**Board stacker and feeder for a concrete block press**

**Who needs it and why**
- Public works departments and housing agencies run small block yards and buy by tender.
- Two people now lift production boards by hand from a pile to the press. The machine takes a whole pile from a fork truck and feeds the boards singly.

**What it handles**
- Boards 880 to 960 mm long, 480 to 550 mm wide and 15 to 50 mm thick, fed lengthwise.
- Piles up to 850 mm high and 500 kg.

**Fit with the yard**
- The press takes boards at 1,087 mm above the floor.
- Each board's trailing edge must end at least 250 mm past the machine's last support.
- The truck sets piles down no higher than 300 mm.
- Space: 3.1 m long, 1.9 m wide, 2.7 m high.
- Mass: at most 1,000 kg, for the yards' one-tonne hoists.
- Supply: 380 V, three-phase, 50 Hz, 16 A. There is no compressed air or hydraulic supply.

**Performance**
- One board at least every 18 seconds within a pile.
- A raised pile must stay up when the power fails.

**Conditions**
- Open sheds with cement dust and damp boards.
- The machine works inside the press line's fence. It needs its own emergency stop.

**Service**
- Motors and bought wearing parts must follow published standards, so that any general stockist can supply them.
- Yard fitters have hand tools only.

**Volume and cost**
- 120 machines a year.
- Factory cost: at most €7,500, without the control cabinet. Tenders are won on price.

The designer's answer:

## What a pile asks for

A 500 kg pile weighs 4.9 kN. At 50 mm a board, 850 mm makes 17 boards, so the heaviest is about 29 kg. Sliding it at a friction of 0.6 takes 29 × 9.81 × 0.6 = 170 N.

## Take the top board, not the bottom one

Feeding from the bottom would need a lift only for single boards, not for the pile. But the bottom board rubs on two faces under nearly the whole pile: 2 × 4.9 × 0.6 = 5.9 kN, against 170 N at the top. So the pile rises and its top board is pushed off.

A full pile on the conveyor reaches 236 + 850 = 1,086 mm, already the press's height. The last board needs 911 mm of lift. The range is -20 to +1,180 mm.

## Lifting past a conveyor

A platform would have to pass through the conveyor. Instead, four short forks reach in from two carriages, one on each side. Their tips stand 205 mm from the centre line, 10 mm outside the rails.

A cylinder standing on the 2,050 mm frame with 911 mm of stroke would break the height limit, and there is no hydraulic supply. Each carriage therefore hangs on a roller chain. One head shaft drives both chains and keeps the sides in step without electronics.

The pile stops against two bars, so its centre lies up to 75 mm from the chain's line. That is 2.45 kN × 75 mm = 184 N m on a carriage. A cross shaft with pinions 715 mm apart on two racks keeps it level, with about 0.26 kN at each tooth.

The fork tips widen from 60 to 95 mm toward the middle. When the last 880 mm board leaves the rear pair, its centre is at x = -223 and the front tips begin at -217. With 60 mm tips its centre would be 64 mm short of them, and it would tip back.

The rear forks carry up to about 1.6 kN each. At 220 mm this bends the 60 × 20 back, drilled for M12, to 1,600 × 220 / 3,200 = 110 MPa. Forks and backs are S355.

## A pusher that can come back

The pusher runs overhead on two 40 mm rods, pulled by a chain. Its arm leans on a stop while it pushes and swings 36° the other way, so it rides over a raised board on the return. A second axis to lift the arm would cost another drive.

The drive is limited to 1.5 kN, which matters only in a jam. The board then pushes 726 mm below the chain: 1.5 × 726 = 1,090 N m, or 545 N m a rod, which adds at most 87 MPa to the stress from the slider's weight. At the arm's hinge the stop is only 50 mm away, so the pin sees 1.5 × 461 / 50 - 1.5 = 12.3 kN.

A free-turning 80 mm roller carries the board across to the press.

## Three drives from plain motors

The cost aim rules out servo motors and encoders. Each axis has an induction motor, one or two wedge belts, a worm reducer and chains; fixed sensors set the stops. Pusher and conveyor use the same type of motor and of reducer.

- **Lift:** with 110 kg allowed for the carriages, it needs 610 × 9.81 = 6.0 kN. The reducer's 200 N m, doubled by 17:34 sprockets on a 42.8 mm radius, gives 9.3 kN; it is rated at 9. The 2.2 kW motor lifts at 79 mm/s.
- **Pusher:** 75 N m on 45.7 mm gives 1.6 kN, limited to 1.5, at 220 mm/s.
- **Conveyor:** at a rolling resistance of 0.15 it needs 0.74 kN. Its reducer is driven more slowly and may give 80 N m, which on 57 mm is 1.4 kN.

The head shaft is 35 mm 42CrMo4. If one side carried the whole pile, 5.4 kN hanging 95 mm outside the bearing would bend it by 513 N m. The drive chain's 2.5 kN adds up to 2.5 × 215 × 545 / 760 = 385 N m at its sprocket. Even if both peaks met there, bending across the keyway would be 898 / 3.57, or about 250 MPa. That is well under the steel's yield, but it reverses at every turn, so fatigue at the keyways has still to be worked out.

The lift motor has a spring-applied brake. It holds through two belts, each able to do it alone: 128 N m at the reducer is 3.2 N m at the worm, or 57 N of belt pull, before friction helps.

## Fitting the floor space

The conveyor has room for one waiting pile. A second would add 960 mm and pass 3.1 m. The lift and pusher drives stand on top of the tower, near the shafts they turn, and add nothing to its width. Only the conveyor's drive stands outside a post.

Above its foot plate, the conveyor is under 400 mm wide at its loading end, so a truck's tines can straddle it. Its duplex chains run on flat tracks, and the lower strands are carried clear of the base.

## Making 120 a year

This volume does not repay casting patterns or press tools. The frame is sawn S235 tube, mostly with 4 mm walls, and laser-cut plate, MAG welded. Closed tubes get a 4 mm vent. Precise bores and threads are finished after welding where heat would move them. The tower's pin lugs are drilled first and welded with a setting bar through each pair.

Sprockets and pinions are C45, turned, with induction-hardened teeth. Pulleys are turned from cast iron bar. The rods sit in collars with wide bolt holes, tightened with the slider run up to them, so nothing is bored on the tower.

Motors, reducers, chains, belts, rolling bearings, buffers and sensors are bought.

## Cables that never move

Every motor and sensor is on the frame. One post is the conduit to the top, with separate bundles for power and signals. A junction box takes two plugs from the cabinet. The stop button sits on the post's face toward the loading end.

## Assembly and service

The tower is welded and painted, and the conveyor frame is bolted in. The carriages go between the posts, and their wheels run down the channels and are then bolted on. Forks, levelling shafts and hoist chains follow, then the pusher on its rods, the roller, the drives and the cables.

Two nuts on each chain bolt tighten a hoist chain and bring its carriage level with the other. Reducers slide 24 mm in slots to tighten their chains. The lift's belts are changed with the carriages down on their stops.

## Check against the brief

- **Boards and piles:** met for centred piles, missed for narrow piles set down off centre. A 480 mm board overlaps each fork tip by only 35 mm, and there are no side guides. The last 880 mm board balances on the front tips by only 6 mm, so its transfer is to be tested. Truck tines must stand at least 400 mm apart, which leaves narrow boards about 40 mm on each. Adjustable side guides with rollers must centre each pile over the forks, and the conveyor must be made narrower to give the tines more hold; how close its chains may then stand under a pile, and whether its 1.4 kN takes a pile through the guides, have to be worked out.
- **Transfer height:** met, 1,087 mm.
- **Past the last support:** met, 285 mm where the end sensor first sees the slider.
- **Rate:** met by calculation. Two 1,490 mm strokes take 13.5 s and a 50 mm lift step 0.6 s; about 15 s with starts and stops.
- **Loading height:** met, 236 mm.
- **Space:** met, 2.75 × 1.66 × 2.44 m.
- **Mass:** met on an estimate of 750 kg.
- **Supply:** met. The motors and brake draw about 9.3 A, with no air or oil supply.
- **Holding at power loss:** to be tested. If a chain breaks, it is missed: nothing catches the carriage, so nobody may go under a raised pile. Each levelling shaft must get an overspeed brake that slips before it holds, so that the racks stop the carriage softly, and that trips a switch on the frame to stop the drive; brake, keys, pinions, racks and forks have to be worked out for the shock and drop-tested.
- **Dust and damp:** to be tested. Rolling bearings are sealed or run in closed reducers and motors, and the bronze bushes are greased or graphite-plugged. Chains, racks and pinions run open: the test must set how often they are cleaned and oiled, or show that they need covers. A dirty level-beam lens stops the lift; this is safe, but costs time.
- **Fence and emergency stop:** met in layout; the stop circuit is to be tested.
- **Standard spares:** met for motors, chains, belts and rolling bearings; missed for the reducers, whose feet follow their maker's pattern. Will the buyers accept this if a spare of each size is sold with the machine? Rod wipers, buffers and levelling bushes are listed by size only; each must be tied to a published standard or replaced by a part that has one.
- **Hand tools:** met for adjusting and for changing chains and belts; missed for the pressed-in ball bearings and bronze bushes, which need a press. A hand-turned screw puller goes with each machine, and is still to be tried on all of them.
- **Volume:** met by the choice of processes, which need jigs but no moulds or press tools.
- **Cost:** not costed, so €7,500 is not shown to be kept; the machine must be costed with the changes below. Shared drives, plain motors, sawn tube and laser-cut plate serve it.

The stop bars end 42 mm below the roller's top, so a sticking second board can be dragged against the roller. This stays open: the bars must end less than 15 mm below it, to stop even the thinnest board. One trade-off remains: a change of board thickness means resetting the level beam, and the push plate where needed, by hand.

## Changes still to make

The model that follows has neither the side guides and the narrower conveyor nor the overspeed brakes and the higher stop bars. These hold up its release, and so do the costing, the head shaft's fatigue sum, the standards for the small wearing parts, the tests named above, the puller's trial and the buyers' answer: a no means other reducers.

design.py (build123d, millimetres) builds the pieces and their assembly, and ends with product, the parts list, where each made piece names the folder of its shop programs. Its other words: bodies: what moves as one, the first standing still; joins: how the copies of a body hold; joints: a tree, each at 0 in the pose drawn; stops: copies that meet at the end of a range; couples: gears, screws, belts and cables; cables: drawn only; order: each copy with the way it comes from, and how far; show: about six seconds of the product at work; stands: false if it is held, hung or bolted down; mounted: what a wall, door or bench holds; carries: the load of its use; yearly: how many are made in a year; spec: the ratings, loads, sizes and flows of such a product; drives: what moves each axis; tools: tool points with their payload. Part 1 of 5:

FILE: design.py
"""Board stacker for a concrete block press: a chain conveyor, a two-sided chain lift and an overhead pusher in a welded tower."""

import math
from collections import namedtuple
from contextlib import contextmanager

from build123d import *


X, Y, Z = Vector(1, 0, 0), Vector(0, 1, 0), Vector(0, 0, 1)
SIDES = (-1, 1)
ON_BASE = (Align.CENTER, Align.CENTER, Align.MIN)

# ---------------------------------------------------------------- standard parts

HEXAGON = {6: (10, 4, 5.2), 8: (13, 5.3, 6.8), 10: (16, 6.4, 8.4), 12: (18, 7.5, 10.8), 14: (21, 8.8, 12.8), 16: (24, 10, 14.8), 24: (36, 15, 21.5)}  # across flats, head, nut
THIN_NUT = 8  # ISO 4035 M16
WASHER = {6: (6.4, 12, 1.6), 8: (8.4, 16, 1.6), 10: (10.5, 20, 2), 12: (13, 24, 2.5), 14: (15, 28, 2.5), 16: (17, 30, 3)}  # ISO 7089
PITCH = {4: 0.7, 6: 1, 8: 1.25, 10: 1.5, 12: 1.75, 14: 2, 16: 2, 18: 1, 24: 3}  # M18 x 1 is the sensors' thread
CLEAR = {4: 4.5, 6: 6.6, 8: 9, 10: 11, 12: 13.5, 16: 17.5, 18: 18.5, 24: 25}
DRILL_POINT = 118
LEAD_IN = 1
SHAFT_PLAY = 0.04
LUG_PLAY = 0.5  # at each end of what lies between two lugs, which are welded against a setting bar

Key = namedtuple("Key", "width height sunk length")  # DIN 6885 A
KEY_6, LONG_KEY_6, KEY_8, KEY_10, LONG_KEY_10 = Key(6, 6, 3.5, 25), Key(6, 6, 3.5, 63), Key(8, 7, 4, 25), Key(10, 8, 5, 32), Key(10, 8, 5, 50)
KEY_HEADROOM = 0.3
SET_SCREW, SET_SCREW_LENGTH, SCREW_TIP = 8, 10, 0.6
DIMPLE_D, DIMPLE_DEPTH = 8.5, 1  # a set screw's seat in its shaft, which places the wheel and keeps it from walking
DIMPLE_SINK = DIMPLE_DEPTH + ((DIMPLE_D - SET_SCREW) / 2 + SCREW_TIP) / math.tan(math.radians(DRILL_POINT / 2))
RING_SCREW, NIPPLE = 6, 6
CENTRE_D, CENTRE_ANGLE = 5, 60
CENTRE_DEPTH = CENTRE_D / 2 / math.tan(math.radians(CENTRE_ANGLE / 2))
END_WASHER_D, END_WASHER_T, END_BOLT, END_BOLT_LENGTH, END_THREAD, END_GAP = 56, 8, 12, 30, 24, 0.5  # the shaft ends short of the hub, so that the washer clamps it

BEARING_BORE, BEARING_D, BEARING_W, BEARING_RING = 20, 42, 12, 27  # 6004-2RS
BALL_D, BALLS, BALL_CIRCLE = 6.35, 9, 31
BEARING_SEAT, BEARING_SHOULDER = 41.99, 36
BORE_CLIP_D, BORE_CLIP_T, BORE_GROOVE_W = 44.5, 1.75, 1.85  # DIN 472 42
PIN_CLIP_D, PIN_CLIP_T, PIN_GROOVE_W = 19, 1.2, 1.3  # DIN 471 20
POCKET_LIP, POCKET_DEPTH = 3, 17
PIN_D, PIN_END, PIN_GREASE = BEARING_BORE - SHAFT_PLAY, 4.5, 3
LUG_HOLE = 20.25  # drilled before the lugs are welded to the tower, with the setting bar through them
SPACER_D, SPACER_BORE = 26, 20.25
IDLER_BORE, IDLER_BUSH_FLANGE, IDLER_BUSH_COLLAR, IDLER_BUSH_LENGTH, IDLER_BUSH_BORE, IDLER_BUSH_TIGHT = 28, 36, 3, 18, 20.08, 0.05  # two to an idler

Pillow = namedtuple("Pillow", "bore height length holes width foot bolt slot ring ring_width")
UCP207 = Pillow(35, 47.6, 167, 127, 48, 19, 14, (21, 17), 47, 43)
UCP205 = Pillow(25, 36.5, 140, 105, 38, 16, 10, (19, 13), 34, 34)
FLANGE_SIDE, FLANGE_HOLES, FLANGE_T, FLANGE_BOSS, FLANGE_HEIGHT, FLANGE_RING_AT, FLANGE_HOLE = 95, 70, 14, 70, 26, 16, 12  # UCF205

Chain = namedtuple("Chain", "pitch roller inside plate_height plate pin tooth rows row_pitch", defaults=(1, 0))  # ISO 606
CHAIN_10A = Chain(15.875, 10.16, 9.4, 15, 2, 5, 8.2)
CHAIN_12A = Chain(19.05, 11.91, 12.6, 18, 2.4, 6, 11.4)
CHAIN_16A_2 = Chain(25.4, 15.88, 15.8, 24, 3.2, 8, 14.6, 2, 29.29)
SHROUD_D = 84  # between the two rows of a duplex sprocket's teeth, where it clears the link plates
ROLLER_PLAY, SEAT_ANGLE, TOOTH_TAPER, TOOTH_TAPER_HEIGHT = 0.4, 66, 1, 4

BELT_TOP, BELT_HEIGHT, BELT_ABOVE_PITCH, GROOVE_ANGLE, GROOVE_DEPTH, GROOVE_EDGE, GROOVE_PITCH = 12.7, 10, 2.75, 34, 14, 10, 15  # ISO 4183 SPA

SENSOR_D, SENSOR_LONG, SENSOR_SHORT, SENSOR_GAP, SENSOR_HEXAGON, SENSOR_NUT = 18, 50, 35, 4, 24, 4

# ---------------------------------------------------------------- tower

TUBE, WALL, CORNER, CAP_T = 80, 4, 6, 4
PLATE, THICK_PLATE = 10, 15
POST_X, POST_Y, TOP_Z = 410, 480, 2050
POST_IN_X, POST_OUT_X = POST_X - TUBE / 2, POST_X + TUBE / 2
POST_IN_Y, POST_OUT_Y = POST_Y - TUBE / 2, POST_Y + TUBE / 2
POST_LENGTH = TOP_Z - CAP_T - TUBE
BASE_END_X = -540
BASE_SIDE_LENGTH, BASE_END_LENGTH = POST_X - BASE_END_X, 2 * POST_Y  # on the centre lines
TOP_H = 90
UNDER_Z = TOP_Z - TOP_H
TOP_RAIL_Y, TOP_RAIL_LENGTH = 380, 2 * POST_IN_X
CROSS_LENGTH = POST_IN_Y - TUBE / 2
BEAM_X = (-1140, 990)
BEAM_LENGTH = BEAM_X[1] - BEAM_X[0] - 2 * CAP_T
DROP_X, DROP_Z = (BEAM_X[0] + TUBE / 2, BEAM_X[1] - TUBE / 2), 1680
DROP_LENGTH = UNDER_Z - DROP_Z - CAP_T
GUSSET_Y, GUSSET_Z, GUSSET_TOE, GUSSET_R = 120, 100, 10, 180
VENT = 4  # lets the hot air out of a tube that is welded shut

# ---------------------------------------------------------------- lift

LIFT_RANGE = (-20, 1180)  # between the stops in the guide channels
LIFT_Y = 475
GUIDE_W, GUIDE_H, GUIDE_WALL, GUIDE_LENGTH = 70, 25, 6, TOP_Z - TUBE
LIFT_STOP = (18, 45, 20)
MODULE, PINION_TEETH, PRESSURE_ANGLE, BACKLASH = 3, 24, 20, 0.3
RACK_W, RACK_H, RACK_Z, RACK_LENGTH = 25, 20, 470, 1480
RACK_Y = LIFT_Y + GUIDE_W / 2
MESH_RELIEF = 1  # the pinions stand off by this, so that the guide wheels take the side load first
LEVEL_Y, LEVEL_Z = RACK_Y + RACK_H - MODULE + MODULE * PINION_TEETH / 2 + MESH_RELIEF, 595
RACK_PITCH = math.pi * MODULE
RACK_FIRST_GAP = (LEVEL_Z - RACK_Z) % RACK_PITCH - RACK_PITCH
RACK_GAPS = math.ceil(RACK_LENGTH / RACK_PITCH) + 2

UPRIGHT_X, UPRIGHT_W, CARRIAGE_Z = 282, 60, (145, 695)
UPRIGHT_LENGTH = CARRIAGE_Z[1] - CARRIAGE_Z[0] - 2 * CAP_T
UPRIGHT_Z = CARRIAGE_Z[0] + CAP_T
RAIL_H, RAIL_Z, RAIL_LENGTH = 70, (437, 597), 2 * UPRIGHT_X - UPRIGHT_W
STRUT_LENGTH = RAIL_Z[1] - RAIL_Z[0] - RAIL_H
ANCHOR_HOLE, RETURN_HOLE = 42, 36  # room for a chain bolt's tail and nut, and for the chain's other strand
WHEEL_Z, WHEEL_D, WHEEL_W = (175, 665), 56.5, POCKET_LIP + POCKET_DEPTH
WHEEL_SLEEVE_D, FORK_SLEEVE_D, FORK_SLEEVE_WALL = 30, 20, 3
WHEEL_BOLT, WHEEL_BOLT_SHANK, WHEEL_BOLT_PLAY, WHEEL_BOLT_LENGTH, WHEEL_BOLT_THREAD = 16, 17, 0.02, 95, 27  # DIN 610: its shank centres the stub on the sleeve
WHEEL_WASHER = (17, 50, 3)  # ISO 7093
STUB_ACROSS, STUB_BODY, STUB_SEAT_AT, STUB_LENGTH, STUB_SEAT, STUB_PILOT, STUB_THREAD = 30, 27, 32, 47.5, 20.01, 8, 35
WEAR_PAD_D, WEAR_PAD_T, WEAR_PAD_STEM, WEAR_PAD_TIGHT = 32, 3.5, 10, 0.1  # 1 off the channel's back, where it takes the pusher's thrust
FORK_TOP_Z, FORK_TIP_Y, FORK_T, FORK_BACK_T, FORK_BACK_LENGTH, FORK_BOLT_Z = 176, 205, 25, 20, 174, (205, 300)
FORK_LENGTH = LIFT_Y - TUBE / 2 - FORK_TIP_Y
FORK_TIP_W, FORK_TIP_LENGTH, FORK_TIP_TAPER = 95, 40, 35  # wider toward the middle, so that the last board is over one pair of tips before it leaves the other
BRACKET_X, BRACKET_T, BRACKET_H, BRACKET_SCREWS, BRACKET_THREAD = 295, 20, 100, 76, 16
BRACKET_DEPTH = LEVEL_Y - LIFT_Y - TUBE / 2
BRACKET_CAP = 28
LEVEL_BUSH_D, LEVEL_BUSH_FLANGE, LEVEL_BUSH_COLLAR, LEVEL_BUSH_LENGTH, LEVEL_BUSH_BORE = 38, 46, 4.5, 25, 30.06
LEVEL_BUSH_NIP = 0.03  # all that the cap can squeeze it, once it lies on its bracket

ChainBolt = namedtuple("ChainBolt", "chain thread head flats head_length eye shank lock")  # eye: from the head's top to the link's pin; lock: the nut on the chain's side
HOIST_BOLT, PUSHER_BOLT = ChainBolt(CHAIN_12A, 16, 20, 17, 22, 9, 70, "Thin nut"), ChainBolt(CHAIN_10A, 12, 16, 13, 18, 7, 60, "Nut")
EYE_PLAY = 0.1
ANCHOR_PAD, ANCHOR_LEG_H = (84, 70), 44
ANCHOR_RIB, ANCHOR_RIB_T, ANCHOR_RIB_Y = (26, 52, 4), 6, 24

CLEVIS_GAP, CHEEK_GAP = 40, TUBE - 2 * PLATE
IDLER_ENDS = 2 * (IDLER_BUSH_COLLAR + LUG_PLAY)

Sprocket = namedtuple("Sprocket", "chain teeth bore hub length key")
HOIST_SPROCKET = Sprocket(CHAIN_12A, 14, 32, 60, 56, LONG_KEY_10)
HEAD_SPROCKET = Sprocket(CHAIN_12A, 34, 35, 70, 56, LONG_KEY_10)
LIFT_SPROCKET = Sprocket(CHAIN_12A, 17, 32, 65, 36, KEY_10)
DRIVE_SPROCKET = Sprocket(CHAIN_10A, 18, 25, 55, 30, KEY_8)
CONVEYOR_SPROCKET = Sprocket(CHAIN_16A_2, 14, 25, 60, 62, KEY_8)
HOIST_IDLER = Sprocket(CHAIN_12A, 14, IDLER_BORE, 58, CLEVIS_GAP - IDLER_ENDS, None)
PUSHER_IDLER = Sprocket(CHAIN_10A, 18, IDLER_BORE, 50, CHEEK_GAP - IDLER_ENDS, None)
Pinion = namedtuple("Pinion", "bore hub length key")
PINION = Pinion(30, 50, 60, KEY_8)


def pitch_radius(wheel):
    return wheel.chain.pitch / 2 / math.sin(math.pi / wheel.teeth)


def tip_radius(wheel):
    return round(pitch_radius(wheel) + wheel.chain.pitch / 4, 1)


def rows_of(chain):
    """Where each row of rollers lies, from the chain's middle."""
    return [(k - (chain.rows - 1) / 2) * chain.row_pitch for k in range(chain.rows)]


def teeth_width(chain):
    return (chain.rows - 1) * chain.row_pitch + chain.tooth


HEAD_X, HEAD_Z = pitch_radius(HOIST_SPROCKET), TOP_Z + THICK_PLATE + UCP207.height
HOIST_PITCHES, HOIST_ENDS = 101, (72, 95)  # the idler and the two chain bolts, in links down from the head shaft
IDLER_Z = HEAD_Z - HOIST_PITCHES * CHAIN_12A.pitch
HEAD_PAD = (170, 50)
CLEVIS_FOOT, CLEVIS_R = 95, 28
PRIMARY_Y = -165

# ---------------------------------------------------------------- pusher

PUSHER_RANGE = (-1510, 25)  # between the buffers
ROD_D, ROD_Y, ROD_Z, ROD_THREAD = 40, 125, 1738, 36
ROD_PLATE, ROD_PLATE_T, ROD_PLATE_CORNER = (370, 120), 20, 2
ROD_X = (BEAM_X[0] + TUBE + ROD_PLATE_T, BEAM_X[1] - TUBE - ROD_PLATE_T)
ROD_HOLE, ROD_BOLT_HOLE = 44, 28  # wide, like the collars' bolt holes: each collar is tightened with the slider run up to it
ROD_WASHER = (25, 72, 5)  # ISO 7093
ROD_LENGTH = ROD_X[1] - ROD_X[0] + ROD_PLATE_T  # screwed against the plate at the roller's end; the other end floats in its collar
COLLAR_D, COLLAR_LENGTH, COLLAR_BORE, COLLAR_FLANGE, COLLAR_FLANGE_T = 54, 25, 40.1, 94, 10
COLLAR_BOLT, COLLAR_BOLT_CIRCLE, COLLAR_BOLT_HOLE = 8, 74, 11
BUFFER_D, BUFFER_LENGTH, BUFFER_STUD, BUFFER_Z = 40, 50, 16, 1705
END_SENSOR_Y = 70
SLIDER_X = (ROD_X[0] + BUFFER_LENGTH - PUSHER_RANGE[0], ROD_X[1] - BUFFER_LENGTH - PUSHER_RANGE[1])
SLIDER_Z, SLIDER_EAR = 1668, 43
HOUSING_D, HOUSING_LENGTH, HOUSING_PROUD, HOUSING_LIP, HOUSING_THROAT = 65, 60, 6, 3, 44
BUSH_D, BUSH_LENGTH, BUSH_BORE, BUSH_TIGHT, WIPER_LENGTH, GREASE_AT, GREASE_HOLE = 50, 50, 40.14, 0.08, 7, 28, 4  # pressing in closes the bore by 0.06
WIPER_SQUEEZE = 0.6
SPINE_H, SPINE_Z, SPINE_LENGTH = 60, 1703, SLIDER_X[1] - SLIDER_X[0] - 2 * THICK_PLATE
PUSH_X, PUSH_Z, PUSH_PITCHES, PUSH_ENDS = 824, 1866, 115, (99, 110)  # the drive shaft and the two chain bolts, in links from the idler
PUSH_IDLER_X = PUSH_X - PUSH_PITCHES * CHAIN_10A.pitch
PUSH_CHAIN_Z = PUSH_Z - pitch_radius(DRIVE_SPROCKET)
ANCHOR_LUG_W, ANCHOR_LUG_TOP, ANCHOR_LUG_GAP = 70, 24, 30  # the gap: from a chain bolt's head
CHEEK_Z, IDLER_CHEEK_W, DRIVE_CHEEK_W = 1808, 115, 145
CARRIER_X, CARRIER_Z, CARRIER_FOOT, CARRIER_R = -15, 1905, 80, 22
SHAFT_SLOT = 30
PUSH_DRIVE_Y = -88
ARM_X, ARM_Z, ARM_W, ARM_TOP, ARM_TIP_Z = 670, 1555, 60, 35, 1104
ARM_LENGTH = ARM_Z + ARM_TOP - ARM_TIP_Z - CAP_T
HANGER_T, HANGER_Z, HANGER_FRONT, HANGER_LEDGE = 8, 1505, 2, 7
HANGER_GAP, HANGER_W = TUBE - 2 * HANGER_T, ARM_W + 2 * PLATE
ARM_STOP_H = 30
ARM_SWING = round(math.degrees(math.atan2(HANGER_LEDGE, ARM_W / 2 + HANGER_FRONT) + math.acos(ARM_W / 2 / math.hypot(HANGER_LEDGE, ARM_W / 2 + HANGER_FRONT))), 1)
ARM_BOSS_D, ARM_BOSS_LENGTH, ARM_BUSH_D, ARM_BUSH_BORE, ARM_BUSH_LENGTH, ARM_BUSH_TIGHT = 35, HANGER_GAP - 4 * LUG_PLAY, 25, 20.08, 25, 0.04
PUSH_PLATE, PUSH_PLATE_DROP = (200, 70), 10
PUSH_PAD, PUSH_BOLT, PUSH_BOLTS, PUSH_SLOT = (130, 50), 8, 96, 20  # the plate's edge is set in these slots, 7 over the roller

ROLLER_X, ROLLER_Z, ROLLER_D, ROLLER_WALL, ROLLER_SEAT, ROLLER_TIGHT = -545, 1047, 80, 5, 71, 0.08
ROLLER_LUG_Y, ROLLER_LUG_FOOT, ROLLER_LUG_R, ROLLER_LENGTH = 465, 100, 22, 902
ROLLER_PLATE_W, ROLLER_PLATE_H, ROLLER_PLATE_WALL, ROLLER_PLATE_LENGTH, ROLLER_PLATE_Z = 50, 25, 5, 445, 925  # a channel with its flanges on the post
CROSSBAR, CROSSBAR_X, CROSSBAR_Z, CROSSBAR_LENGTH = 60, -455, 955, 2 * (POST_IN_Y - CAP_T)

# ---------------------------------------------------------------- conveyor

CONVEYOR_X, CONVEYOR_PAD_H, CONVEYOR_PITCHES = -528, 50, 78
CONVEYOR_Z = TUBE + CONVEYOR_PAD_H + UCP205.height
TAIL_X = CONVEYOR_X + CONVEYOR_PITCHES * CHAIN_16A_2.pitch
STRAND_Y, SIDE_Y, OUTBOARD_Y, CONVEYOR_DRIVE_Y = 100, 150, 484, 555
TRACK_Y = [STRAND_Y + row for row in rows_of(CHAIN_16A_2)]  # each row of rollers has a track of its own
CHANNEL_W, CHANNEL_H, CHANNEL_WALL, CHANNEL_Z, CHANNEL_X = 90, 45, 6, 170, (-440, 1400)
CHANNEL_LENGTH, CHANNEL_UNDER_Z = CHANNEL_X[1] - CHANNEL_X[0], CHANNEL_Z - CHANNEL_W / 2
STOP_BAR = 20  # each stands on a rail; the conveyor is pushed in until they lean on the crossbar, and then bolted down
STOP_BAR_X, STOP_BAR_Y, STOP_BAR_Z = CROSSBAR_X + (CROSSBAR + STOP_BAR) / 2, SIDE_Y + STOP_BAR / 2, CHANNEL_Z + CHANNEL_W / 2
STOP_BAR_LENGTH = 830  # up behind the roller, so that no board can be dragged under it
SIDE_PLATE_H, HEAD_PLATE_X, TAIL_PLATE_X = 113, BASE_END_X - TUBE / 2, 1580
TAKE_UP = (-5, 30)  # more than the pitch that is gained by taking out two links
TAIL_STRIP, TAIL_STRIP_T = (210, 45), 6
TRACK, TRACK_X, TRACK_GAP = (12, 25), (-450, 1380), 0.15
TRACK_TOP_Z, RETURN_TOP_Z = (round(CONVEYOR_Z + way * pitch_radius(CONVEYOR_SPROCKET) - CHAIN_16A_2.roller / 2 - TRACK_GAP, 1) for way in (1, -1))
RETURN_TRACK_H, RETURN_RAMP = 10, 45  # carries the lower strand's rollers over the base
TRACK_HANGER_Y, TRACK_HANGER_TOE, TRACK_HANGER_T = (44, 64), 8, 6
TRACK_HANGER_Z = RETURN_TOP_Z - RETURN_TRACK_H - TRACK_HANGER_TOE
TIE, TIE_X = 50, (-405, 180, 740, 1300)
TIE_Z = TRACK_TOP_Z - TRACK[1] - TIE / 2
LEG_X, LEG_W, FOOT, FOOT_HOLES = 1360, 40, (90, 670), 590
LEG_LENGTH = CHANNEL_UNDER_Z - PLATE
HEAD_TOE, HEAD_TOE_X, HEAD_TOE_BOLT, HEAD_TOE_PLAY = 30, -560, 10, 2  # each head plate stands on the base on a toe, which is bolted through a slot to a square lug
HEAD_TOE_Z = TUBE + HEAD_TOE / 2
MOUNT_PAD, MOUNT_PAD_T = (50, 64), 20
MOUNT_BLOCK, MOUNT_BLOCK_Y, MOUNT_THREAD, MOUNT_HOLE = 45, 177, 22, 17  # wide holes let the conveyor be lined up
JACK_X, JACK_Y, JACK_LUG, JACK_LENGTH = 1368, 170, (36, 40), 90

# ---------------------------------------------------------------- drives

Motor = namedtuple("Motor", "height across along front bolt foot shaft shaft_length key radius fin body length cowl journal bearing_d bearing_w brake")
LIFT_MOTOR = Motor(100, 160, 140, 63, 10, 12, 28, 60, KEY_8, 84, 12, 232, 340, 128, 30, 62, 16, True)  # IEC 100L
SMALL_MOTOR = Motor(80, 125, 100, 50, 8, 10, 19, 40, KEY_6, 63, 10, 180, 222, 64, 20, 47, 14, False)  # IEC 80
TERMINAL_BOX, TERMINAL_BOX_AT, GLAND_D, GLAND_LENGTH = (84, 84, 46), 85, 26, 16
RATING_PLATE = (3, 28, 70)

Taper = namedtuple("Taper", "bore d width seal")
Reducer = namedtuple("Reducer", "centres teeth worm_z half crown thick holes foot bolt input input_key input_end output output_key output_end boss wheel_bearing worm_bearing")
LIFT_REDUCER = Reducer(80, 40, 110, 82, 104, 100, (170, 146), 20, 12, 22, LONG_KEY_6, 175, 32, KEY_10, 160, 28, Taper(35, 72, 18, 52), Taper(25, 52, 16, 40))
SMALL_REDUCER = Reducer(60, 30, 70, 64, 67, 76, (124, 116), 15, 10, 19, KEY_6, 123, 25, KEY_8, 116, 24, Taper(30, 62, 17, 47), Taper(20, 47, 15, 35))
WORM_TURNS, WORM_WHEEL_W, HOUSING_WALL, SEAL_W, SEAL_SQUEEZE = 5, 24, 9, 7, 1
OUTPUT_SHOULDER = 2  # how far it stands out of its cover
SLEEVE_D, SLEEVE_BORE = 42, 32.2  # between that shoulder and the lift's sprocket

# The lift's brake holds through two belts, each of which bears the load alone; they are changed with the carriages down on their stops
Pulley = namedtuple("Pulley", "pitch_d grooves bore hub length key")
LIFT_MOTOR_PULLEY, LIFT_WORM_PULLEY = Pulley(112, 2, 28, 55, 50, KEY_8), Pulley(112, 2, 22, 50, 50, LONG_KEY_6)
SMALL_PULLEY, CONVEYOR_PULLEY = Pulley(90, 1, 19, 45, 36, KEY_6), Pulley(125, 1, 19, 45, 36, KEY_6)

# A drive stands on a stool. Sizes count from the reducer's middle: x toward its input, y toward the motor.
# The reducer slides by take_up to tighten its chain, which is more than two links are worth. The belts are kept in line:
# the lift's worm pulley stands inset from its shaft's end and slides on a long key, and the small motors follow in the slots of their slides.
Drive = namedtuple("Drive", "x y top facing reducer motor motor_y motor_pulley worm_pulley inset take_up plate_x plate_y webs web_y web_h")
STOOL_T, BELT_SLOT, BELT_NOTCH = 12, 40, 70
STOOL_HOLE, STOOL_HOLE_X = 6.6, 60
SMALL_TAKE_UP = (-10, 14)
LIFT_DRIVE = Drive(-362, -35, 2137, 1, LIFT_REDUCER, LIFT_MOTOR, 325, LIFT_MOTOR_PULLEY, LIFT_WORM_PULLEY, 15, (-14, 10), (-116, 112), (-92, 445), (-54, 32), (-92, 445), 75)
PUSHER_DRIVE = Drive(405, -178, 2147, -1, SMALL_REDUCER, SMALL_MOTOR, 211, SMALL_PULLEY, SMALL_PULLEY, 0, SMALL_TAKE_UP, (-90, 148), (-76, 322), (-28, 98), (-170, 322), 85)
CONVEYOR_DRIVE = Drive(-191, 645, 127, 1, SMALL_REDUCER, SMALL_MOTOR, 296, SMALL_PULLEY, CONVEYOR_PULLEY, 0, SMALL_TAKE_UP, (-90, 148), (-76, 415), (-28, 100), (-125, 415), 115)
MOTOR_SLIDE_X, MOTOR_SLIDE_W, SLIDE_BOLTS_X, SLIDE_BOLTS_Y = (-92, 142), 170, (-8, 127), 120
HEAD_SLOT, HEAD_SLOT_DEPTH, HEAD_SLOT_RUN_OUT = 13.5, 6, 1.5  # keeps the head of a motor's bolt from turning

# ---------------------------------------------------------------- electrics

GROMMET_HOLE, GROMMET_LIP, SENSOR_LEAD, LEAD_PLAY, DRAIN, DRAIN_Z = 16, 3, 5, 0.2, 8, 10
Lane = namedtuple("Lane", "x y d")  # a cable's place in its bundle
LIFT_LANE, PUSHER_LANE, BRAKE_LANE = POWER_LANES = Lane(-6, 3, 10), Lane(6, 3, 9), Lane(0, -8, 6)
OUT_LANE, HOME_LANE, STOP_LANE, *LIMIT_LANES = SIGNAL_LANES = [Lane(x, y, SENSOR_LEAD) for x, y in ((0, 8), (-5, -7), (5, -7), (-8, 2), (8, 2))]
Bundle = namedtuple("Bundle", "offset entry_z lanes")  # offset: from the post's middle, in x and y
POWER, SIGNALS = Bundle(-15, 395, POWER_LANES), Bundle(15, 345, SIGNAL_LANES)
CABLE_SEAL_D, CABLE_SEAL_LIP, CABLE_SEAL_LIP_T, CABLE_SEAL_ROOM = 32, 36, 1.5, 37
BOX, BOX_WALL, BOX_Z, BOX_SCREWS = (130, 240, 90), 4, 310, (44, 296)
BOX_SCREW = 4
EARTH_BOSS_D, EARTH_BOSS_LENGTH, EARTH_SCREW, EARTH_THREAD, EARTH_Z, EARTH_LUG, EARTH_LUG_T = 25, 20, 6, 12, 40, 24, 1
STOP_STATION, STOP_STATION_Z, STOP_STATION_SCREWS = (68, 68, 55), 1300, 88
LIMIT_LEAD, LIMIT_SLOT, LIMIT_ENTRY = 20, 12, 70  # the sensors see a pinion's face this far before the stops, and are set in slots
LIMIT_Z = tuple(LEVEL_Z + end + way * round(MODULE * (PINION_TEETH / 2 - 1.25) - LIMIT_LEAD) for way, end in zip(SIDES, LIFT_RANGE))
# Boards are 880 to 960 long and 15 to 50 thick, in piles up to 850 high. A beam across the pile's front stops the lift; it is set one board over the roller.
BOARD_T, LEVEL_SLOT = 25, (12, 56)
ROLLER_TOP_Z = ROLLER_Z + ROLLER_D / 2
LEVEL_BEAM_X, LEVEL_BEAM_Z, LEVEL_SLOT_Z = -350, ROLLER_TOP_Z + BOARD_T, ROLLER_TOP_Z + sum(LEVEL_SLOT) / 2
LEVEL_PLATE_X, LEVEL_PLATE_H, LEVEL_STAY = (-403, -328), 96, (60, 70)
REFLECTOR, REFLECTOR_SCREWS = (41, 82, 8), 70
ARRIVAL_Z, ARRIVAL_TAB_W = 250, 36  # it looks at the pile's front from behind the stop bars, out of the way of what falls
SENSOR_TAB, SENSOR_TAB_T, SENSOR_TAB_REACH = (66, 52), 6, LEVEL_Y - POST_OUT_Y
EYE_D, EYE_WALL, EYE_LENGTH, EYE_LINING = 30, 2.5, 20, 1.5

# ---------------------------------------------------------------- shafts: diameter, ends along their axis, seats of the wheels

Shaft = namedtuple("Shaft", "d start end seats")
Seat = namedtuple("Seat", "wheel middle way")  # way: in which its hub points


def seat_for(plane, wheel, hub_way):
    """The seat of a sprocket whose teeth are in that plane."""
    return Seat(wheel, plane + hub_way * (wheel.length - teeth_width(wheel.chain)) / 2, hub_way)


HOIST_FACE_Y = LIFT_Y + HOIST_SPROCKET.chain.tooth / 2
HEAD_SHOULDER_Y, HEAD_END_Y = HOIST_FACE_Y - HOIST_SPROCKET.length, HOIST_FACE_Y - END_GAP
HEAD_SHAFT = Shaft(UCP207.bore, -HEAD_END_Y, HEAD_END_Y, (seat_for(-LIFT_Y, HOIST_SPROCKET, 1), seat_for(PRIMARY_Y, HEAD_SPROCKET, -1), seat_for(LIFT_Y, HOIST_SPROCKET, -1)))
LEVEL_SHAFT = Shaft(PINION.bore, -POST_IN_X, POST_IN_X, tuple(Seat(PINION, i * (POST_IN_X - PINION.length / 2), -i) for i in SIDES))
PUSHER_SHAFT = Shaft(25, -116, 78, (seat_for(PUSH_DRIVE_Y, DRIVE_SPROCKET, -1), seat_for(0, DRIVE_SPROCKET, -1)))
STRAND_SEATS = tuple(seat_for(s * STRAND_Y, CONVEYOR_SPROCKET, -s) for s in SIDES)
CONVEYOR_SHAFT = Shaft(25, -198, 562, (*STRAND_SEATS, seat_for(CONVEYOR_DRIVE_Y, DRIVE_SPROCKET, -1)))
TAIL_SHAFT = Shaft(25, -198, 198, STRAND_SEATS)


def at(x, y, z, up=Z, right=None):
    """A place: the piece's own z points along up, and its x along right."""
    return Location(Plane((x, y, z), x_dir=right or (Y if abs(up.X) > 0.9 else X), z_dir=up))


def bearing_at(degrees):
    """A direction in the side view, from +x toward +z."""
    return Vector(math.cos(math.radians(degrees)), 0, math.sin(math.radians(degrees)))


def square(x, y):
    return [(i * x / 2, j * y / 2) for i in SIDES for j in SIDES]


def output_of(drive):
    return drive.x, drive.top + drive.reducer.worm_z + drive.reducer.centres


def motor_shoulder(drive):
    return drive.reducer.input_end - drive.motor.shaft_length


def motor_feet(drive):
    front = motor_shoulder(drive) - drive.motor.front
    return [(x, s * drive.motor.across / 2) for x in (front, front - drive.motor.along) for s in SIDES]


def motor_height(drive):
    return drive.motor.height + (0 if drive.motor.brake else STOOL_T)


SLIDE_BOLTS = [(x, s * SLIDE_BOLTS_Y / 2) for x in SLIDE_BOLTS_X for s in SIDES]

# ---------------------------------------------------------------- the run of the chains

Loop = namedtuple("Loop", "chain origin rollers phases sag")


def chain_loop(first, second, known, over=None, droop=0):
    """A closed chain, anticlockwise in the side view, round two sprockets (x, z, sprocket). It is taut from the first to the second;
    the way back sags, or is carried at the point over. known: which sprocket has a tooth gap at which angle. Lengths count in links.
    droop: where the way back is the upper strand, the angle by which it stays on each sprocket for longer."""
    wheels, pitch = (first, second), first[2].chain.pitch
    centres, radii = [Vector(w[0], w[1]) for w in wheels], [pitch_radius(w[2]) for w in wheels]
    steps = [360 / w[2].teeth for w in wheels]
    span = centres[1] - centres[0]
    heading, spread = math.degrees(math.atan2(span.Y, span.X)), math.degrees(math.acos((radii[0] - radii[1]) / span.length))
    taut, slack = heading - spread, heading + spread

    def rim(k, angle):
        return centres[k] + Vector(radii[k], 0).rotate(Axis.Z, angle)

    straight = (rim(1, taut) - rim(0, taut)).length
    wraps = [(360 - 2 * spread + droop) / steps[0], (2 * spread + droop) / steps[1]]
    leaves, chord = rim(1, slack + droop), rim(0, slack - droop) - rim(1, slack + droop)
    out = straight / pitch
    links = 2 * math.ceil((out + chord.length / pitch + sum(wraps)) / 2 - 0.01)
    back = links - out - sum(wraps)
    sag = 0 if over else math.sqrt(max(3 * chord.length * (back * pitch - chord.length) / 8, 0))
    offset = ((known[1] - taut) / steps[known[0]] + known[0] * out + 1e-6) % 1

    def roller(s):
        if s <= out:
            return rim(0, taut) + (rim(1, taut) - rim(0, taut)) * (s / out)
        if s <= out + wraps[1]:
            return rim(1, taut + (s - out) * steps[1])
        t = (s - out - wraps[1]) / back
        if t >= 1:
            return rim(0, taut - (links - s) * steps[0])
        point = leaves + chord * t
        if over:
            share = (over[0] - centres[1].X) / (centres[0].X - centres[1].X)
            return point + Vector(0, (over[1] - point.Y) * min(t / share, (1 - t) / (1 - share)))
        return point + Vector(4 * sag * t * (1 - t), 0).rotate(Axis.Z, slack + 180 * bool(droop))

    rollers = [roller(offset + k) - centres[0] for k in range(links)]
    leaving, arriving = -math.ceil(offset - 0.01), math.ceil(out - offset - 0.01)  # the rollers at the ends of the taut strand bear on their teeth
    rollers[leaving] += Vector(-ROLLER_PLAY, 0).rotate(Axis.Z, taut + (offset + leaving) * steps[0] - SEAT_ANGLE)
    rollers[arriving] += Vector(-ROLLER_PLAY, 0).rotate(Axis.Z, taut + (offset + arriving - out) * steps[1] + SEAT_ANGLE)
    return Loop(first[2].chain, first[:2], rollers, (taut + offset * steps[0], taut + (offset - out) * steps[1]), sag)


HEAD_PHASE, PUSH_PHASE, CONVEYOR_PHASE = 180, 90, 90
HOIST_LOOP = chain_loop((HEAD_X, HEAD_Z, HOIST_SPROCKET), (HEAD_X, IDLER_Z, HOIST_IDLER), (0, HEAD_PHASE))
PRIMARY_LOOP = chain_loop((*output_of(LIFT_DRIVE), LIFT_SPROCKET), (HEAD_X, HEAD_Z, HEAD_SPROCKET), (1, HEAD_PHASE), droop=8)
PUSHER_LOOP = chain_loop((PUSH_IDLER_X, PUSH_Z, PUSHER_IDLER), (PUSH_X, PUSH_Z, DRIVE_SPROCKET), (1, PUSH_PHASE), over=(CARRIER_X, CARRIER_Z + (WHEEL_D + CHAIN_10A.plate_height) / 2 + 0.5))
PUSHER_DRIVE_LOOP = chain_loop((PUSH_X, PUSH_Z, DRIVE_SPROCKET), (*output_of(PUSHER_DRIVE), DRIVE_SPROCKET), (0, PUSH_PHASE))
STRAND_LOOP = chain_loop((TAIL_X, CONVEYOR_Z, CONVEYOR_SPROCKET), (CONVEYOR_X, CONVEYOR_Z, CONVEYOR_SPROCKET), (1, CONVEYOR_PHASE))
CONVEYOR_DRIVE_LOOP = chain_loop((*output_of(CONVEYOR_DRIVE), DRIVE_SPROCKET), (CONVEYOR_X, CONVEYOR_Z, DRIVE_SPROCKET), (1, CONVEYOR_PHASE))


def chain_pins(loop, ends=None):
    """The pins of a chain in turn: all round and back to the first, or from one chain bolt round both sprockets to the other."""
    return loop.rollers[ends[1]:] + loop.rollers[:ends[0] + 1] if ends else loop.rollers + loop.rollers[:1]


# ================================================================ features

Bore = namedtuple("Bore", "at along d depth thread pointed", defaults=(0, False))  # thread: how deep it is tapped


def is_blind(hole):
    return hole.pointed or 0 < hole.thread < hole.depth


def drilled(holes):
    """Cuts holes into the piece in hand. A blind one ends in the drill's point."""
    for hole in holes:
        mouth = at(*hole.at, Vector(hole.along))
        if is_blind(hole):
            core = (hole.d - PITCH[hole.d]) / 2 if hole.thread else hole.d / 2
            point = hole.depth + core / math.tan(math.radians(DRILL_POINT / 2))
            tapped = [(hole.d / 2, hole.thread), (core, hole.thread)] if hole.thread else []
            cutter = turned([(0, 0), (hole.d / 2, 0), *tapped, (core, hole.depth), (0, point)])
        else:
            cutter = Solid.make_cylinder(hole.d / 2, hole.depth)
        add(mouth * cutter, mode=Mode.SUBTRACT)


def centre_hole(z, way):
    """In the end of the piece in hand that faces that way along z."""
    add(turned([(0, z), (CENTRE_D / 2, z), (0, z - way * CENTRE_DEPTH)]), mode=Mode.SUBTRACT)


def end_thread(z, way):
    """For the bolt of an end washer."""
    return Bore((0, 0, z), (0, 0, -way), END_BOLT, END_THREAD + 6, END_THREAD)


def through(points, d, thickness, tapped=False):
    """Holes through a plate that lies about z = 0."""
    return [Bore((x, y, thickness / 2), (0, 0, -1), d, thickness, thickness * tapped) for x, y in points]


def turned(profile):
    """A body of revolution about z, from (radius, z) corners."""
    with BuildPart() as body:
        with BuildSketch(Plane.XZ) as section:
            with BuildLine():
                Polyline(*profile, close=True)
            make_face()
        revolve(section.sketch, Axis.Z)
    return body.part


def ring(d, bore, start, end, edge=0):
    """The profile of a ring, with its outer edges broken."""
    outside = [(d / 2 - edge, start), (d / 2, start + edge), (d / 2, end - edge), (d / 2 - edge, end)] if edge else [(d / 2, start), (d / 2, end)]
    return [(bore / 2, start), *outside, (bore / 2, end)]


def vent(height, length):
    return [Bore((0, height / 2, length / 4), (0, -1, 0), VENT, WALL)]


def closed_tube(width, height, length):
    return box_tube(width, height, length, vent(height, length))


def box_tube(width, height, length, holes=()):
    with BuildPart() as tube:
        with BuildSketch():
            RectangleRounded(width, height, CORNER)
            RectangleRounded(width - 2 * WALL, height - 2 * WALL, CORNER - WALL, mode=Mode.SUBTRACT)
        extrude(amount=length)
        drilled(holes)
    return tube.part


def mitred_tube(length):
    with BuildPart() as tube:
        with Locations((0, 0, -TUBE)):
            add(box_tube(TUBE, TUBE, length + 2 * TUBE))
        split(bisect_by=Plane((0, 0, 0), z_dir=(1, 0, 1)), keep=Keep.TOP)
        split(bisect_by=Plane((0, 0, length), z_dir=(1, 0, -1)), keep=Keep.TOP)
        drilled(vent(TUBE, length))
    return tube.part


def channel(width, height, wall, length, holes=()):
    with BuildPart() as bar:
        with BuildSketch():
            Rectangle(width, height, align=(Align.CENTER, Align.MIN))
            with Locations((0, wall)):
                Rectangle(width - 2 * wall, height, align=(Align.CENTER, Align.MIN), mode=Mode.SUBTRACT)
        extrude(amount=length)
        drilled(holes)
    return bar.part


def flat_bar(width, height, length, holes=()):
    with BuildPart() as bar:
        Box(width, height, length, align=ON_BASE)
        drilled(holes)
    return bar.part


def plate(size, thickness, holes=(), corner=0, middle=(0, 0)):
    with BuildPart() as blank:
        with BuildSketch():
            with Locations(middle):
                RectangleRounded(*size, corner) if corner else Rectangle(*size)
        extrude(amount=thickness / 2, both=True)
        drilled(holes)
    return blank.part


def between(xs, ys):
    """A rectangle from x to x and y to y, in the sketch in hand."""
    with Locations((xs[0], ys[0])):
        Rectangle(xs[1] - xs[0], ys[1] - ys[0], align=Align.MIN)


def slots(points, travel, width, mode=Mode.SUBTRACT):
    """In the sketch in hand: each lets a bolt move from and to so far along x."""
    with Locations(*[(x + sum(travel) / 2, y) for x, y in points]):
        SlotCenterToCenter(travel[1] - travel[0], width, mode=mode)


def open_slot(start, angle):
    """The slot by which a shaft is laid into a side plate."""
    with Locations(Location((*start, 0), angle) * Pos(100, 0)):
        SlotCenterToCenter(200, SHAFT_SLOT, mode=Mode.SUBTRACT)


PIN_HOLE = through([(0, 0)], LUG_HOLE, PLATE)


def lug(foot, reach, radius):
    """A tapered lug with its pin hole at the origin and its foot below."""
    lean = math.atan2(reach, foot / 2) + math.asin(radius / math.hypot(reach, foot / 2))
    shoulder = (radius * math.sin(lean), radius * math.cos(lean))
    with BuildPart() as blank:
        with BuildSketch():
            with BuildLine():
                Polyline((-shoulder[0], shoulder[1]), (-foot / 2, -reach), (foot / 2, -reach), shoulder)
                ThreePointArc(shoulder, (0, radius), (-shoulder[0], shoulder[1]))
            make_face()
        extrude(amount=PLATE / 2, both=True)
        drilled(PIN_HOLE)
    return blank.part


def hub_screw(wheel):
    """The set screw's hole, a quarter turn from the keyway."""
    wall = (wheel.hub - wheel.bore) / 2 + 2
    return [Bore((0, wheel.hub / 2, wheel.length - SET_SCREW), (0, -1, 0), SET_SCREW, wall, wall)]


def keyway_reach(wheel):
    return wheel.bore / 2 + wheel.key.height - wheel.key.sunk + KEY_HEADROOM


def keyed_hub(wheel):
    """Broaches the keyway and taps for the set screw, in the wheel in hand."""
    Box(keyway_reach(wheel), wheel.key.width, wheel.length, align=(Align.MIN, Align.CENTER, Align.MIN), mode=Mode.SUBTRACT)
    drilled(hub_screw(wheel))


def plain_bore(bore, length):
    """From the far end back to z = 0, with a lead-in at each end."""
    return [(bore / 2 + LEAD_IN / 2, length), (bore / 2, length - LEAD_IN / 2), (bore / 2, LEAD_IN / 2), (bore / 2 + LEAD_IN / 2, 0)]


def bearing_pocket(length):
    """From the far end back to z = 0: lead-in, circlip groove, seat and shoulder."""
    seat, floor = BEARING_SEAT / 2, length - POCKET_DEPTH
    clip = floor + BEARING_W
    return [(seat + LEAD_IN / 2, length), (seat, length - LEAD_IN / 2), (seat, clip + BORE_GROOVE_W), (BORE_CLIP_D / 2, clip + BORE_GROOVE_W),
            (BORE_CLIP_D / 2, clip), (seat, clip), (seat, floor), (BEARING_SHOULDER / 2, floor), (BEARING_SHOULDER / 2, 0)]


def hub_outline(wheel, shoulder):
    return [(wheel.hub / 2, shoulder), (wheel.hub / 2, wheel.length - LEAD_IN), (wheel.hub / 2 - LEAD_IN, wheel.length)]


# ================================================================ tower

def make_base_side():
    return mitred_tube(BASE_SIDE_LENGTH)


def make_base_end():
    return mitred_tube(BASE_END_LENGTH)


def make_post():
    return closed_tube(TUBE, TUBE, POST_LENGTH)


CABLE_POST_HOLES = [
    Bore((0, TUBE / 2, DRAIN_Z), (0, -1, 0), DRAIN, WALL),
    *[Bore((bundle.offset, TUBE / 2, bundle.entry_z - TUBE), (0, -1, 0), CABLE_SEAL_ROOM, WALL) for bundle in (POWER, SIGNALS)],
    *[Bore((SIGNALS.offset + lane.x, TUBE / 2, z - LIMIT_ENTRY - TUBE), (0, -1, 0), GROMMET_HOLE, WALL) for lane, z in zip(LIMIT_LANES, LIMIT_Z)],
    *[Bore((x, TUBE / 2, BOX_Z + z - TUBE), (0, -1, 0), BOX_SCREW, WALL, WALL) for x, z in square(*BOX_SCREWS)],
    Bore((TUBE / 2, SIGNALS.offset + STOP_LANE.y, STOP_STATION_Z - TUBE), (-1, 0, 0), GROMMET_HOLE, WALL),
    *[Bore((TUBE / 2, 0, STOP_STATION_Z + s * STOP_STATION_SCREWS / 2 - TUBE), (-1, 0, 0), BOX_SCREW, WALL, WALL) for s in SIDES]]


def make_cable_post():
    return box_tube(TUBE, TUBE, POST_LENGTH, CABLE_POST_HOLES)


def make_post_cap():
    return plate((TUBE, TUBE), CAP_T, corner=CORNER)


def make_cable_cap():
    return plate((TUBE, TUBE), CAP_T, through([(bundle.offset, bundle.offset) for bundle in (POWER, SIGNALS)], CABLE_SEAL_D, CAP_T), CORNER)


def make_cross_member():
    return closed_tube(TUBE, TOP_H, CROSS_LENGTH)


TOP_RAIL_HOLES = [Bore((0, TOP_H / 2, TOP_RAIL_LENGTH / 2 + HEAD_X + s * UCP207.holes / 2), (0, -1, 0), UCP207.bolt + 4, WALL) for s in SIDES]  # under the head pad's threads


def make_top_rail():
    return box_tube(TUBE, TOP_H, TOP_RAIL_LENGTH, TOP_RAIL_HOLES)


def make_beam():
    return closed_tube(TUBE, TOP_H, BEAM_LENGTH)


def make_beam_cap():
    return plate((TUBE, TOP_H), CAP_T, corner=CORNER)


def make_drop():
    return closed_tube(TUBE, TUBE, DROP_LENGTH)


def make_gusset():
    with BuildPart() as blank:
        with BuildSketch():
            with BuildLine():
                Polyline((GUSSET_TOE, GUSSET_Z), (0, GUSSET_Z), (0, 0), (GUSSET_Y, 0), (GUSSET_Y, GUSSET_TOE))
                RadiusArc((GUSSET_Y, GUSSET_TOE), (GUSSET_TOE, GUSSET_Z), GUSSET_R)
            make_face()
        extrude(amount=PLATE / 2, both=True)
    return blank.part


def make_guide_channel():
    return channel(GUIDE_W, GUIDE_H, GUIDE_WALL, GUIDE_LENGTH)


def make_lift_stop():
    return flat_bar(*LIFT_STOP)


def make_rack():
    slope, half = math.tan(math.radians(PRESSURE_ANGLE)), (RACK_PITCH + BACKLASH) / 4
    top, root = half + MODULE * slope, half - 1.25 * MODULE * slope
    with BuildPart() as rack:
        Box(RACK_H, RACK_W, RACK_LENGTH, align=(Align.MIN, Align.CENTER, Align.MIN))
        with BuildSketch(Plane.XZ):
            Polygon((0, -top), (0, top), (-2.25 * MODULE, root), (-2.25 * MODULE, -root), align=None)
        gap = extrude(amount=RACK_W, both=True, mode=Mode.PRIVATE)
        with Locations(*[(RACK_H, 0, RACK_FIRST_GAP + k * RACK_PITCH) for k in range(RACK_GAPS)]):
            add(gap, mode=Mode.SUBTRACT)
    return rack.part


def make_clevis():
    return lug(CLEVIS_FOOT, IDLER_Z - TUBE, CLEVIS_R)


HEAD_PAD_HOLES = through([(s * UCP207.holes / 2, 0) for s in SIDES], UCP207.bolt, THICK_PLATE, tapped=True)


def make_head_pad():
    return plate(HEAD_PAD, THICK_PLATE, HEAD_PAD_HOLES)


ROD_PLATE_AXIS = ROD_Z - DROP_Z - ROD_PLATE[1] / 2
COLLAR_BOLTS = square(*[COLLAR_BOLT_CIRCLE * math.cos(math.radians(45))] * 2)
ROD_PLATE_DRILLED = [
    *through([(s * ROD_Y + x, y) for s in SIDES for x, y in COLLAR_BOLTS], COLLAR_BOLT, ROD_PLATE_T, tapped=True),
    *through([(0, BUFFER_Z - ROD_Z)], 10, ROD_PLATE_T, tapped=True),
    *through([(END_SENSOR_Y, BUFFER_Z - ROD_Z)], CLEAR[SENSOR_D], ROD_PLATE_T)]


def rod_holder(hole):
    return plate(ROD_PLATE, ROD_PLATE_T, through([(s * ROD_Y, 0) for s in SIDES], hole, ROD_PLATE_T) + ROD_PLATE_DRILLED, ROD_PLATE_CORNER, (0, -ROD_PLATE_AXIS))


def make_rod_plate():
    return rod_holder(ROD_BOLT_HOLE)


def make_open_rod_plate():
    return rod_holder(ROD_HOLE)


def make_idler_cheek():
    back = BEAM_X[0] + TUBE - PUSH_IDLER_X
    with BuildPart() as cheek:
        with BuildSketch():
            between((back, back + IDLER_CHEEK_W), (CHEEK_Z - PUSH_Z, UNDER_Z - PUSH_Z))
        extrude(amount=PLATE / 2, both=True)
        drilled(PIN_HOLE)
    return cheek.part


FLANGE_BOLT_HOLES = through(square(FLANGE_HOLES, FLANGE_HOLES), 10, PLATE, tapped=True)


def make_drive_cheek():
    back = BEAM_X[1] - TUBE - PUSH_X
    with BuildPart() as cheek:
        with BuildSketch():
            between((back - DRIVE_CHEEK_W, back), (CHEEK_Z - PUSH_Z, UNDER_Z - PUSH_Z))
            open_slot((0, 0), -90)
        extrude(amount=PLATE / 2, both=True)
        drilled(FLANGE_BOLT_HOLES)
    return cheek.part


def make_carrier_lug():
    return lug(CARRIER_FOOT, UNDER_Z - CARRIER_Z, CARRIER_R)


def make_roller_plate():
    return channel(ROLLER_PLATE_W, ROLLER_PLATE_H, ROLLER_PLATE_WALL, ROLLER_PLATE_LENGTH)


def make_roller_lug():
    return lug(ROLLER_LUG_FOOT, -POST_OUT_X - ROLLER_PLATE_H - ROLLER_X, ROLLER_LUG_R)


def make_crossbar():
    return closed_tube(CROSSBAR, CROSSBAR, CROSSBAR_LENGTH)


def make_crossbar_cap():
    return plate((CROSSBAR, CROSSBAR), CAP_T, corner=CORNER)


def make_stop_bar():
    return flat_bar(STOP_BAR, STOP_BAR, STOP_BAR_LENGTH)


def stool_holes(drive):
    """Under the reducer and the motor: by these the plate is screwed down while its edges are broken"""
    return through([(0, 0), (STOOL_HOLE_X, drive.motor_y)], STOOL_HOLE, STOOL_T)

def stool_plate(drive):
    """The reducer moves in slots to set its chain, and the motor to tighten the belt. A low pulley has a notch under it, by which the belt comes off."""
    with BuildPart() as top:
        with BuildSketch():
            between(drive.plate_x, drive.plate_y)
            slots(square(*drive.reducer.holes), drive.take_up, CLEAR[drive.reducer.bolt])
            if drive.reducer.worm_z - drive.worm_pulley.pitch_d / 2 - BELT_ABOVE_PITCH < BELT_HEIGHT:
                with Locations((drive.webs[1] + PLATE / 2, 0)):
                    Rectangle(BELT_NOTCH, BELT_NOTCH, align=(Align.MIN, Align.CENTER), mode=Mode.SUBTRACT)
            with Locations(*[(x, drive.motor_y + y) for x, y in (motor_feet(drive) if drive.motor.brake else SLIDE_BOLTS)]):
                SlotCenterToCenter(BELT_SLOT, CLEAR[10], rotation=90, mode=Mode.SUBTRACT)
        extrude(amount=STOOL_T / 2, both=True)
        drilled(stool_holes(drive))
    return top.part


def stool_web(drive):
    return plate((drive.web_y[1] - drive.web_y[0], drive.web_h), PLATE)


def make_lift_stool():
    return stool_plate(LIFT_DRIVE)


def make_lift_stool_web():
    return stool_web(LIFT_DRIVE)


def make_pusher_stool():
    return stool_plate(PUSHER_DRIVE)


def make_pusher_stool_web():
    return stool_web(PUSHER_DRIVE)


def make_conveyor_stool():
    return stool_plate(CONVEYOR_DRIVE)


def make_conveyor_stool_web():
    return stool_web(CONVEYOR_DRIVE)


MOTOR_SLIDE_THREADS = through(SLIDE_BOLTS, 10, STOOL_T, tapped=True)
HEAD_SLOT_TRAVEL = (SMALL_TAKE_UP[0] - HEAD_SLOT_RUN_OUT, SMALL_TAKE_UP[1] + HEAD_SLOT_RUN_OUT)


def motor_slide_blank():
    with BuildPart() as blank:
        with BuildSketch():
            between(MOTOR_SLIDE_X, (-MOTOR_SLIDE_W / 2, MOTOR_SLIDE_W / 2))
            slots(motor_feet(PUSHER_DRIVE), SMALL_TAKE_UP, CLEAR[SMALL_MOTOR.bolt])
        extrude(amount=STOOL_T / 2, both=True)
    return blank.part


def make_motor_slide():
    with BuildPart() as slide:
        add(motor_slide_blank())
        with BuildSketch(Plane.XY.offset(-STOOL_T / 2)):
            slots(motor_feet(PUSHER_DRIVE), HEAD_SLOT_TRAVEL, HEAD_SLOT, Mode.ADD)
        extrude(amount=HEAD_SLOT_DEPTH, mode=Mode.SUBTRACT)
        drilled(MOTOR_SLIDE_THREADS)
    return slide.part


def make_sensor_tab():
    with BuildPart() as tab:
        with BuildSketch():
            Rectangle(*SENSOR_TAB, align=(Align.MIN, Align.CENTER))
            with Locations((SENSOR_TAB_REACH, 0)):
                SlotCenterToCenter(LIMIT_SLOT, CLEAR[SENSOR_D], rotation=90, mode=Mode.SUBTRACT)
        extrude(amount=SENSOR_TAB_T / 2, both=True)
    return tab.part


LEVEL_PLATE_SIZE, LEVEL_PLATE_MIDDLE = (LEVEL_PLATE_X[1] - LEVEL_PLATE_X[0], LEVEL_PLATE_H), (sum(LEVEL_PLATE_X) / 2 - LEVEL_BEAM_X, 0)
REFLECTOR_THREADS = through([(0, s * REFLECTOR_SCREWS / 2) for s in SIDES], BOX_SCREW, SENSOR_TAB_T, tapped=True)


def make_level_stay():
    return plate(LEVEL_STAY, SENSOR_TAB_T)


def make_level_plate():
    with BuildPart() as blank:
        with BuildSketch():
            with Locations(LEVEL_PLATE_MIDDLE):
                RectangleRounded(*LEVEL_PLATE_SIZE, CORNER)
            SlotCenterToCenter(LEVEL_SLOT[1] - LEVEL_SLOT[0], CLEAR[SENSOR_D], rotation=90, mode=Mode.SUBTRACT)
        extrude(amount=SENSOR_TAB_T / 2, both=True)
    return blank.part


def make_reflector_plate():
    return plate(LEVEL_PLATE_SIZE, SENSOR_TAB_T, REFLECTOR_THREADS, CORNER, LEVEL_PLATE_MIDDLE)


EARTH_BOSS_HOLE = [Bore((0, 0, EARTH_BOSS_LENGTH), (0, 0, -1), EARTH_SCREW, EARTH_THREAD + 3, EARTH_THREAD)]


def make_earth_boss():
    with BuildPart() as boss:
        Cylinder(EARTH_BOSS_D / 2, EARTH_BOSS_LENGTH, align=ON_BASE)
        drilled(EARTH_BOSS_HOLE)
    return boss.part


def make_cable_eye():
    return turned(ring(EYE_D, EYE_D - 2 * EYE_WALL, 0, EYE_LENGTH))


# ================================================================ carriages

UPRIGHT_HOLES = [
    *vent(TUBE, 2 * UPRIGHT_LENGTH),
    *[Bore((UPRIGHT_W / 2, 0, z - UPRIGHT_Z), (-1, 0, 0), WHEEL_SLEEVE_D, UPRIGHT_W) for z in WHEEL_Z],
    *[Bore((0, TUBE / 2, z - UPRIGHT_Z), (0, -1, 0), FORK_SLEEVE_D, TUBE) for z in FORK_BOLT_Z]]


def make_upright():
    return box_tube(UPRIGHT_W, TUBE, UPRIGHT_LENGTH, UPRIGHT_HOLES)


def make_upright_cap():
    return plate((UPRIGHT_W, TUBE), CAP_T, corner=CORNER)


CARRIAGE_RAIL_HOLES = [Bore((0, RAIL_H / 2, RAIL_LENGTH / 2 + x), (0, -1, 0), d, RAIL_H) for x, d in ((0, ANCHOR_HOLE), (2 * HEAD_X, RETURN_HOLE))]


def make_carriage_rail():
    return box_tube(TUBE, RAIL_H, RAIL_LENGTH, CARRIAGE_RAIL_HOLES)


def make_strut():
    return closed_tube(UPRIGHT_W, TUBE, STRUT_LENGTH)


WHEEL_SLEEVE_HOLE = [Bore((0, 0, UPRIGHT_W), (0, 0, -1), WHEEL_BOLT_SHANK, UPRIGHT_W)]


def make_wheel_sleeve():
    with BuildPart() as sleeve:
        Cylinder(WHEEL_SLEEVE_D / 2, UPRIGHT_W, align=ON_BASE)
        drilled(WHEEL_SLEEVE_HOLE)
    return sleeve.part


def make_fork_sleeve():
    return turned(ring(FORK_SLEEVE_D, FORK_SLEEVE_D - 2 * FORK_SLEEVE_WALL, 0, TUBE))


def make_fork_tine():
    """Its tip is at y = 0; turned over, it serves on the other upright."""
    side, wide = UPRIGHT_W / 2, UPRIGHT_W / 2 - FORK_TIP_W
    with BuildPart() as tine:
        with BuildSketch() as outline:
            Polygon((wide, 0), (side, 0), (side, FORK_LENGTH), (-side, FORK_LENGTH), (-side, FORK_TIP_LENGTH + FORK_TIP_TAPER), (wide, FORK_TIP_LENGTH), align=None)
            fillet(outline.vertices().filter_by_position(Axis.Y, 0, FORK_LENGTH / 2), CORNER)
        extrude(amount=FORK_T / 2, both=True)
    return tine.part


FORK_BACK_HOLES = [Bore((0, FORK_BACK_T / 2, z - FORK_TOP_Z), (0, -1, 0), 12, FORK_BACK_T, FORK_BACK_T) for z in FORK_BOLT_Z]


def make_fork_back():
    return flat_bar(UPRIGHT_W, FORK_BACK_T, FORK_BACK_LENGTH, FORK_BACK_HOLES)


def split_block(start, end, seat):
    """One half of a levelling shaft's bearing block."""
    with BuildPart() as block:
        with BuildSketch():
            between((start, end), (-BRACKET_H / 2, BRACKET_H / 2))
            Circle(seat / 2, mode=Mode.SUBTRACT)
        extrude(amount=BRACKET_T / 2, both=True)
    return block.part


BRACKET_HOLES = [Bore((0, s * BRACKET_SCREWS / 2, 0), (-1, 0, 0), 8, BRACKET_THREAD + 4, BRACKET_THREAD) for s in SIDES]
BRACKET_CAP_HOLES = [Bore((BRACKET_CAP, s * BRACKET_SCREWS / 2, 0), (-1, 0, 0), CLEAR[8], BRACKET_CAP) for s in SIDES]


def make_shaft_bracket():
    with BuildPart() as bracket:
        add(split_block(-BRACKET_DEPTH, 0, LEVEL_BUSH_D))
        drilled(BRACKET_HOLES)
    return bracket.part


def make_bracket_cap():
    with BuildPart() as cap:
        add(split_block(0, BRACKET_CAP, LEVEL_BUSH_D))
        drilled(BRACKET_CAP_HOLES)
    return cap.part


def flanged_outside(flange, collar, d, length, edge=LEAD_IN):
    """The outside of a bush whose flange stands on z = 0."""
    return [(flange / 2, 0), (flange / 2, collar), (d / 2, collar), (d / 2, length - edge), (d / 2 - edge, length)]


def make_levelling_bush():
    return turned(flanged_outside(LEVEL_BUSH_FLANGE, LEVEL_BUSH_COLLAR, LEVEL_BUSH_D + LEVEL_BUSH_NIP, LEVEL_BUSH_LENGTH) + plain_bore(LEVEL_BUSH_BORE, LEVEL_BUSH_LENGTH))
